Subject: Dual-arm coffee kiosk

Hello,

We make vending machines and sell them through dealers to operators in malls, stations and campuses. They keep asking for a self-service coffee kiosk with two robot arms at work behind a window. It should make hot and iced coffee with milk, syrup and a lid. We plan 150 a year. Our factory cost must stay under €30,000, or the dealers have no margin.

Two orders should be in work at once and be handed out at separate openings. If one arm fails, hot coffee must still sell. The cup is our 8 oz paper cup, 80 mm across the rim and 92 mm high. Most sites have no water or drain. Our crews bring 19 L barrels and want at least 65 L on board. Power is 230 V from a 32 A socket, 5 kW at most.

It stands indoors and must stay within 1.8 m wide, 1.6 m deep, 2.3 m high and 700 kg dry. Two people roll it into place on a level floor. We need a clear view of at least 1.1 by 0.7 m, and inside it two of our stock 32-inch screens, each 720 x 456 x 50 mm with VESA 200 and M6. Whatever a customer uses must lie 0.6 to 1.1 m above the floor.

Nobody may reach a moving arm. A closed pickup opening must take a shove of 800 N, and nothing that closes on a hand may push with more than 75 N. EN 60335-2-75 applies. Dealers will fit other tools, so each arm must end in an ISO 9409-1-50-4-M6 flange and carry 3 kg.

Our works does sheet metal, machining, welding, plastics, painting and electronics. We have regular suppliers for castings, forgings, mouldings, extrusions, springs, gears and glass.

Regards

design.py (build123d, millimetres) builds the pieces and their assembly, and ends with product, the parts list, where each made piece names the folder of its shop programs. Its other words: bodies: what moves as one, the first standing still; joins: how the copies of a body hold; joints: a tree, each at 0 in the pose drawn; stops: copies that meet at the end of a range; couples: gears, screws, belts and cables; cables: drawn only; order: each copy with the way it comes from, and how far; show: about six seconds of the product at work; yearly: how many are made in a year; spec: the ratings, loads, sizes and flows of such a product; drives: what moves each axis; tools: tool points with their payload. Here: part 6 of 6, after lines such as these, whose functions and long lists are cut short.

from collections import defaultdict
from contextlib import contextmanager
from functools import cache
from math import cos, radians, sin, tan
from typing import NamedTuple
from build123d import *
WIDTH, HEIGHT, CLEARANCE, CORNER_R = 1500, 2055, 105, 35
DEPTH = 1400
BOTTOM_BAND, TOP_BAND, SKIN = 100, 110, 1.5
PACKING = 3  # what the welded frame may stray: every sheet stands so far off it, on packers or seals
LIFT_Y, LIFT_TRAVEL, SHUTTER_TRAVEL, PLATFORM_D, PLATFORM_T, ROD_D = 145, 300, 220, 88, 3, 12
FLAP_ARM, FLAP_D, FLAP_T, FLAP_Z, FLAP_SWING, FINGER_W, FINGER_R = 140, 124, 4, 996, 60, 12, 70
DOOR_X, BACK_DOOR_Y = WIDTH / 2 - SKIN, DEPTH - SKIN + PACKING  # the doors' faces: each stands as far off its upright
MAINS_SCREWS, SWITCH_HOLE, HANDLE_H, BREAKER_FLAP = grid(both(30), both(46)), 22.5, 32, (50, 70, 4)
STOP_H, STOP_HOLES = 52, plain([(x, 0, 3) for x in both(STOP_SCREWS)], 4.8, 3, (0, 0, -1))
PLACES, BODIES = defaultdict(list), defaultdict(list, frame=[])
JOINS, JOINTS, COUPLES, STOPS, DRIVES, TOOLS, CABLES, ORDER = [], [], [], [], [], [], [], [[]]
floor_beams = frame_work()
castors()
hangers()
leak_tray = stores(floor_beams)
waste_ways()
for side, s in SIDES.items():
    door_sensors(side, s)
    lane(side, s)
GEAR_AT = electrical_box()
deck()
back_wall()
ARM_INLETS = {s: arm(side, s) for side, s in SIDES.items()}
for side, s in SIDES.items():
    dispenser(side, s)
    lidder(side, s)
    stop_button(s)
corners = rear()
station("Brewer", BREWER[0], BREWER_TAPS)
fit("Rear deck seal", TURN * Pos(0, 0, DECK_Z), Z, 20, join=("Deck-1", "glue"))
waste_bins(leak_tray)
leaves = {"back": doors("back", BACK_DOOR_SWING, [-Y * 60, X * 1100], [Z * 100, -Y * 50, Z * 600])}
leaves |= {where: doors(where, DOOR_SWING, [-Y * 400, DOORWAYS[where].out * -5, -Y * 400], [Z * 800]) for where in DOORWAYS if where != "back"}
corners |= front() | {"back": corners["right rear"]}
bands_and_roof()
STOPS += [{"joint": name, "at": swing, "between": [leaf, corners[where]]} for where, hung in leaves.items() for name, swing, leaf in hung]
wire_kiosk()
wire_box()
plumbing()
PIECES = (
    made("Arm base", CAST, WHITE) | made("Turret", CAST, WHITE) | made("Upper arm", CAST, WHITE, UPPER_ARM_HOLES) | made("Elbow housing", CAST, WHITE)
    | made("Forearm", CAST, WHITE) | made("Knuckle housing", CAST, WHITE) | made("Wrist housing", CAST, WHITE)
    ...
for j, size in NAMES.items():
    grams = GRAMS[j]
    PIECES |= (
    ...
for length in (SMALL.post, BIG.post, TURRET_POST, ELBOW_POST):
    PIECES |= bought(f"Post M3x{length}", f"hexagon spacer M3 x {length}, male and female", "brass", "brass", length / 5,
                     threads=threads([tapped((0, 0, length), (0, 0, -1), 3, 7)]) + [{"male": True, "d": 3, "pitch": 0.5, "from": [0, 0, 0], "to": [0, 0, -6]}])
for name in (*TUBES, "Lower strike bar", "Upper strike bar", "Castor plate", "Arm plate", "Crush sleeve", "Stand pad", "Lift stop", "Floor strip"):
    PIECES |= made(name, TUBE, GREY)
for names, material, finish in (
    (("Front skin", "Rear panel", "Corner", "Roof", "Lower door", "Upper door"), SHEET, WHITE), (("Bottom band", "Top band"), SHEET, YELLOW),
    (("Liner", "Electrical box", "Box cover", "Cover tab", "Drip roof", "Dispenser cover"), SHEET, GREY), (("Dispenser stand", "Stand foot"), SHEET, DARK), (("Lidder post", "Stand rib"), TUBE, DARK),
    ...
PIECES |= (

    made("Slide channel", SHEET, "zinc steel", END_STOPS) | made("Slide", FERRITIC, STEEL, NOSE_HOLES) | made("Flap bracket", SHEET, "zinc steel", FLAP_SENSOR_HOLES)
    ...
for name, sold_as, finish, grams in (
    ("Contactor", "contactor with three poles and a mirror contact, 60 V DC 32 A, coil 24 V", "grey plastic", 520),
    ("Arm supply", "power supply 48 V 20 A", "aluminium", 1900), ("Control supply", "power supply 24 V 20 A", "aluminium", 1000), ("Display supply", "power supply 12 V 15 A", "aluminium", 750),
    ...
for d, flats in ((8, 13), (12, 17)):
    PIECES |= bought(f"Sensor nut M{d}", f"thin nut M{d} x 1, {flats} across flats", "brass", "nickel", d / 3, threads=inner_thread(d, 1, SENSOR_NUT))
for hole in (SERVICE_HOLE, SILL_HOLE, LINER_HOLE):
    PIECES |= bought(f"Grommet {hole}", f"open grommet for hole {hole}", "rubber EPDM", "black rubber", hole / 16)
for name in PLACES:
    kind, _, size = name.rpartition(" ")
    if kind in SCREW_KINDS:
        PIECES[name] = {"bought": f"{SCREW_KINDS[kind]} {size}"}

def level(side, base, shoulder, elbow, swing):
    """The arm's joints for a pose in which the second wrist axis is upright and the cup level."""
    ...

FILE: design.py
# Each arm reaches its cup drop, lid dispenser and lift, and the brewer. The ice lies on the left, the syrup on the right: a cup that needs both changes arms on the brewer's grate.
# Taught poses: base, shoulder, elbow and second wrist. On the ways between them the arms keep 13 or more from the dispensers.
READY, AT_ICE, BEFORE_BREWER, AT_BREWER = (0, 0, 0, 0), (33, -28, 48, 50), (-7, -12, 26, 68), (5, -36, 63, 70)
RAISED, UPRIGHT, ABOVE_LIFT, AT_LIFT = (-3, 5, 80, 106), (-90, 27, 92, 144), (-119, -9, 85, 156), (-155, -37, 56, 160)
SHOW = [
    {"move": level("left", *READY) | level("right", *READY) | {"left cup release": 60, "right cup release": 60}, "seconds": 0.5},
    {"move": level("left", *AT_ICE) | level("right", *BEFORE_BREWER) | {"left cup release": 0, "right cup release": 0}, "seconds": 0.7},
    {"move": level("right", *AT_BREWER) | {"left cup turret": 60, "right cup turret": -60}, "seconds": 0.5},
    {"move": level("right", *BEFORE_BREWER), "seconds": 0.5},
    {"move": level("left", *READY) | level("right", *RAISED) | {"right flap": FLAP_SWING}, "seconds": 0.5},
    {"move": level("left", *BEFORE_BREWER) | level("right", *UPRIGHT) | {"right lift": LIFT_TRAVEL / 2}, "seconds": 1.2},
    {"move": level("left", *AT_BREWER) | level("right", *ABOVE_LIFT) | {"right lift": 0.75 * LIFT_TRAVEL}, "seconds": 0.7},
    {"move": level("right", *AT_LIFT) | {"right lift": LIFT_TRAVEL}, "seconds": 0.7},
    {"move": {"right lift": 0}, "seconds": 1.5},
    {"move": {"right flap": 0}, "seconds": 0.4},
    {"move": {"right shutter": -SHUTTER_TRAVEL}, "seconds": 1.1},
]

product = {
    "name": "Dual-arm coffee vending kiosk", "yearly": 150, "pieces": PIECES, "bodies": BODIES, "joins": JOINS, "joints": JOINTS, "stops": STOPS, "couples": COUPLES,
    "drives": DRIVES, "tools": TOOLS, "order": ORDER[0], "show": SHOW,
    # Mains 230 V 32 A: cord 3 x 4 mm2 through a gland to the main switch, the leakage breaker and the terminal row, which earths box and frame and fuses each branch.
    #   From there, cords to the brewer (13 A), ice maker (1.5 A) and fridge (0.4 A), and links to the four supplies.
    # 48 V 20 A, one supply for each arm, through both contactors to the arm's controller, whose electronic fuse opens within 0.1 s over 15 A; then with CAN on one bus
    #   from driver board to driver board. An arm would draw 13 A with all six joints at their rating; its controller is set to slow it, so that it stays within 10 A. The bus has PTFE cores of 1 mm2 (8 W/m at 15 A); the wrist's cores of
    #   0.5 mm2 (6 A) leave the elbow's board by its second outlet, behind a fast 7 A fuse (3.4 W/m), and each brake has a 0.5 A fuse on its board.
    #   The cores end in single 2 mm contacts of 20 A, a pin for 48 V and a socket for 0 V, and a two-pole plug for CAN; each of these passes the lined tubes' bore of 7.2.
    #   Each driver board has plugs for its motor (red leads, 8 A peak) and its brake (blue leads), and carries the sensors of both encoders.
    #   Each arm's controller also reads its lane's sensors for the open flap, the turret's index, the cup and a hand in the hatch, which keeps the shutter open.
    # 24 V 20 A, through the fuse row: safety relay (3 A), the arm controllers' logic (2 A each), fans (0.5 A each) and the control board, which has five inlets:
    #   logic (2 A), always live, for its controller and all its sensors; shutters (3 A), through a contact of the safety relay; supply (12 A), through both contactors,
    #   for turrets, releases, pump, valve and units; and each lane's lift and flap, from that supply through a fast 4 A fuse of its own and a 6 A contact of the safety relay.
    #   The supply has screw terminals; each other power lead has a shrouded plug of its own width: left lane 2 poles, right lane 3, the outlet to their fuses 4, shutters 5, logic 6.
    #   The board's eight stepper modules (1.7 A) feed lifts, shutters, flaps and cup turrets, six switches the slides' brakes, the pump and the fill valve, and two H bridges the cup releases.
    #   It supplies the lid dispensers, with a start and a ready line each, and the syrup unit, whose five pumps are dosed over CAN. Its inputs read both ends of each lift,
    #   the open shutters, the releases' park switches and drop sensors, leak probe, tank and waste bin. Each plug for a sensor or a unit has a resettable fuse.
    # 12 V 15 A, through the fuse row: screens (4 A each), ceiling light (3 A), sill light (0.5 A), router (1 A) and host computer (6 A). The computer's cables feed display,
    #   scanner, reader and cameras, and talk to brewer, ice maker, screens, router, safety relay, the arms' controllers and the control board. The brewer works the fridge's pump and valve.
    # Stop: two stop buttons, ten door sensors and the six sensors for shut flaps, shutter slides and panes each have an input of the safety relay. A shutter counts as shut
    #   while both its slide's flag and its pane's magnet are seen, and only then are that lane's lift and flap fed. A pressed button or an open door opens all outputs.
    #   If neither flap nor shutter of a lane is shut, the contactors drop but the shutters, which push with 47 N at most, keep their supply: the board raises
    #   the shutter once the hand sensor is clear, and the relay closes again.
    #   The contactors lie behind the supplies, so the drives are dead at once: the arms' brakes close (80 N m at a big joint, against 26 with a full cup at full reach),
    #   the slides' brakes hold 196 N, and the worms of flaps and turrets lock themselves.
    "cables": CABLES,
    "spec": {
        "grams": 600000,
        "size": [2 * (DOOR_X - PACKING + STOP_H), DEPTH - 2 * SKIN + HANDLE_H, HEIGHT], "volts": 230, "watts": 5000,
        "mates": [["Tool flange-1", "PCD 50"], ["Liner-1", "VESA 200"], ["Slide channel-1", "NEMA 17"]],
    },
}
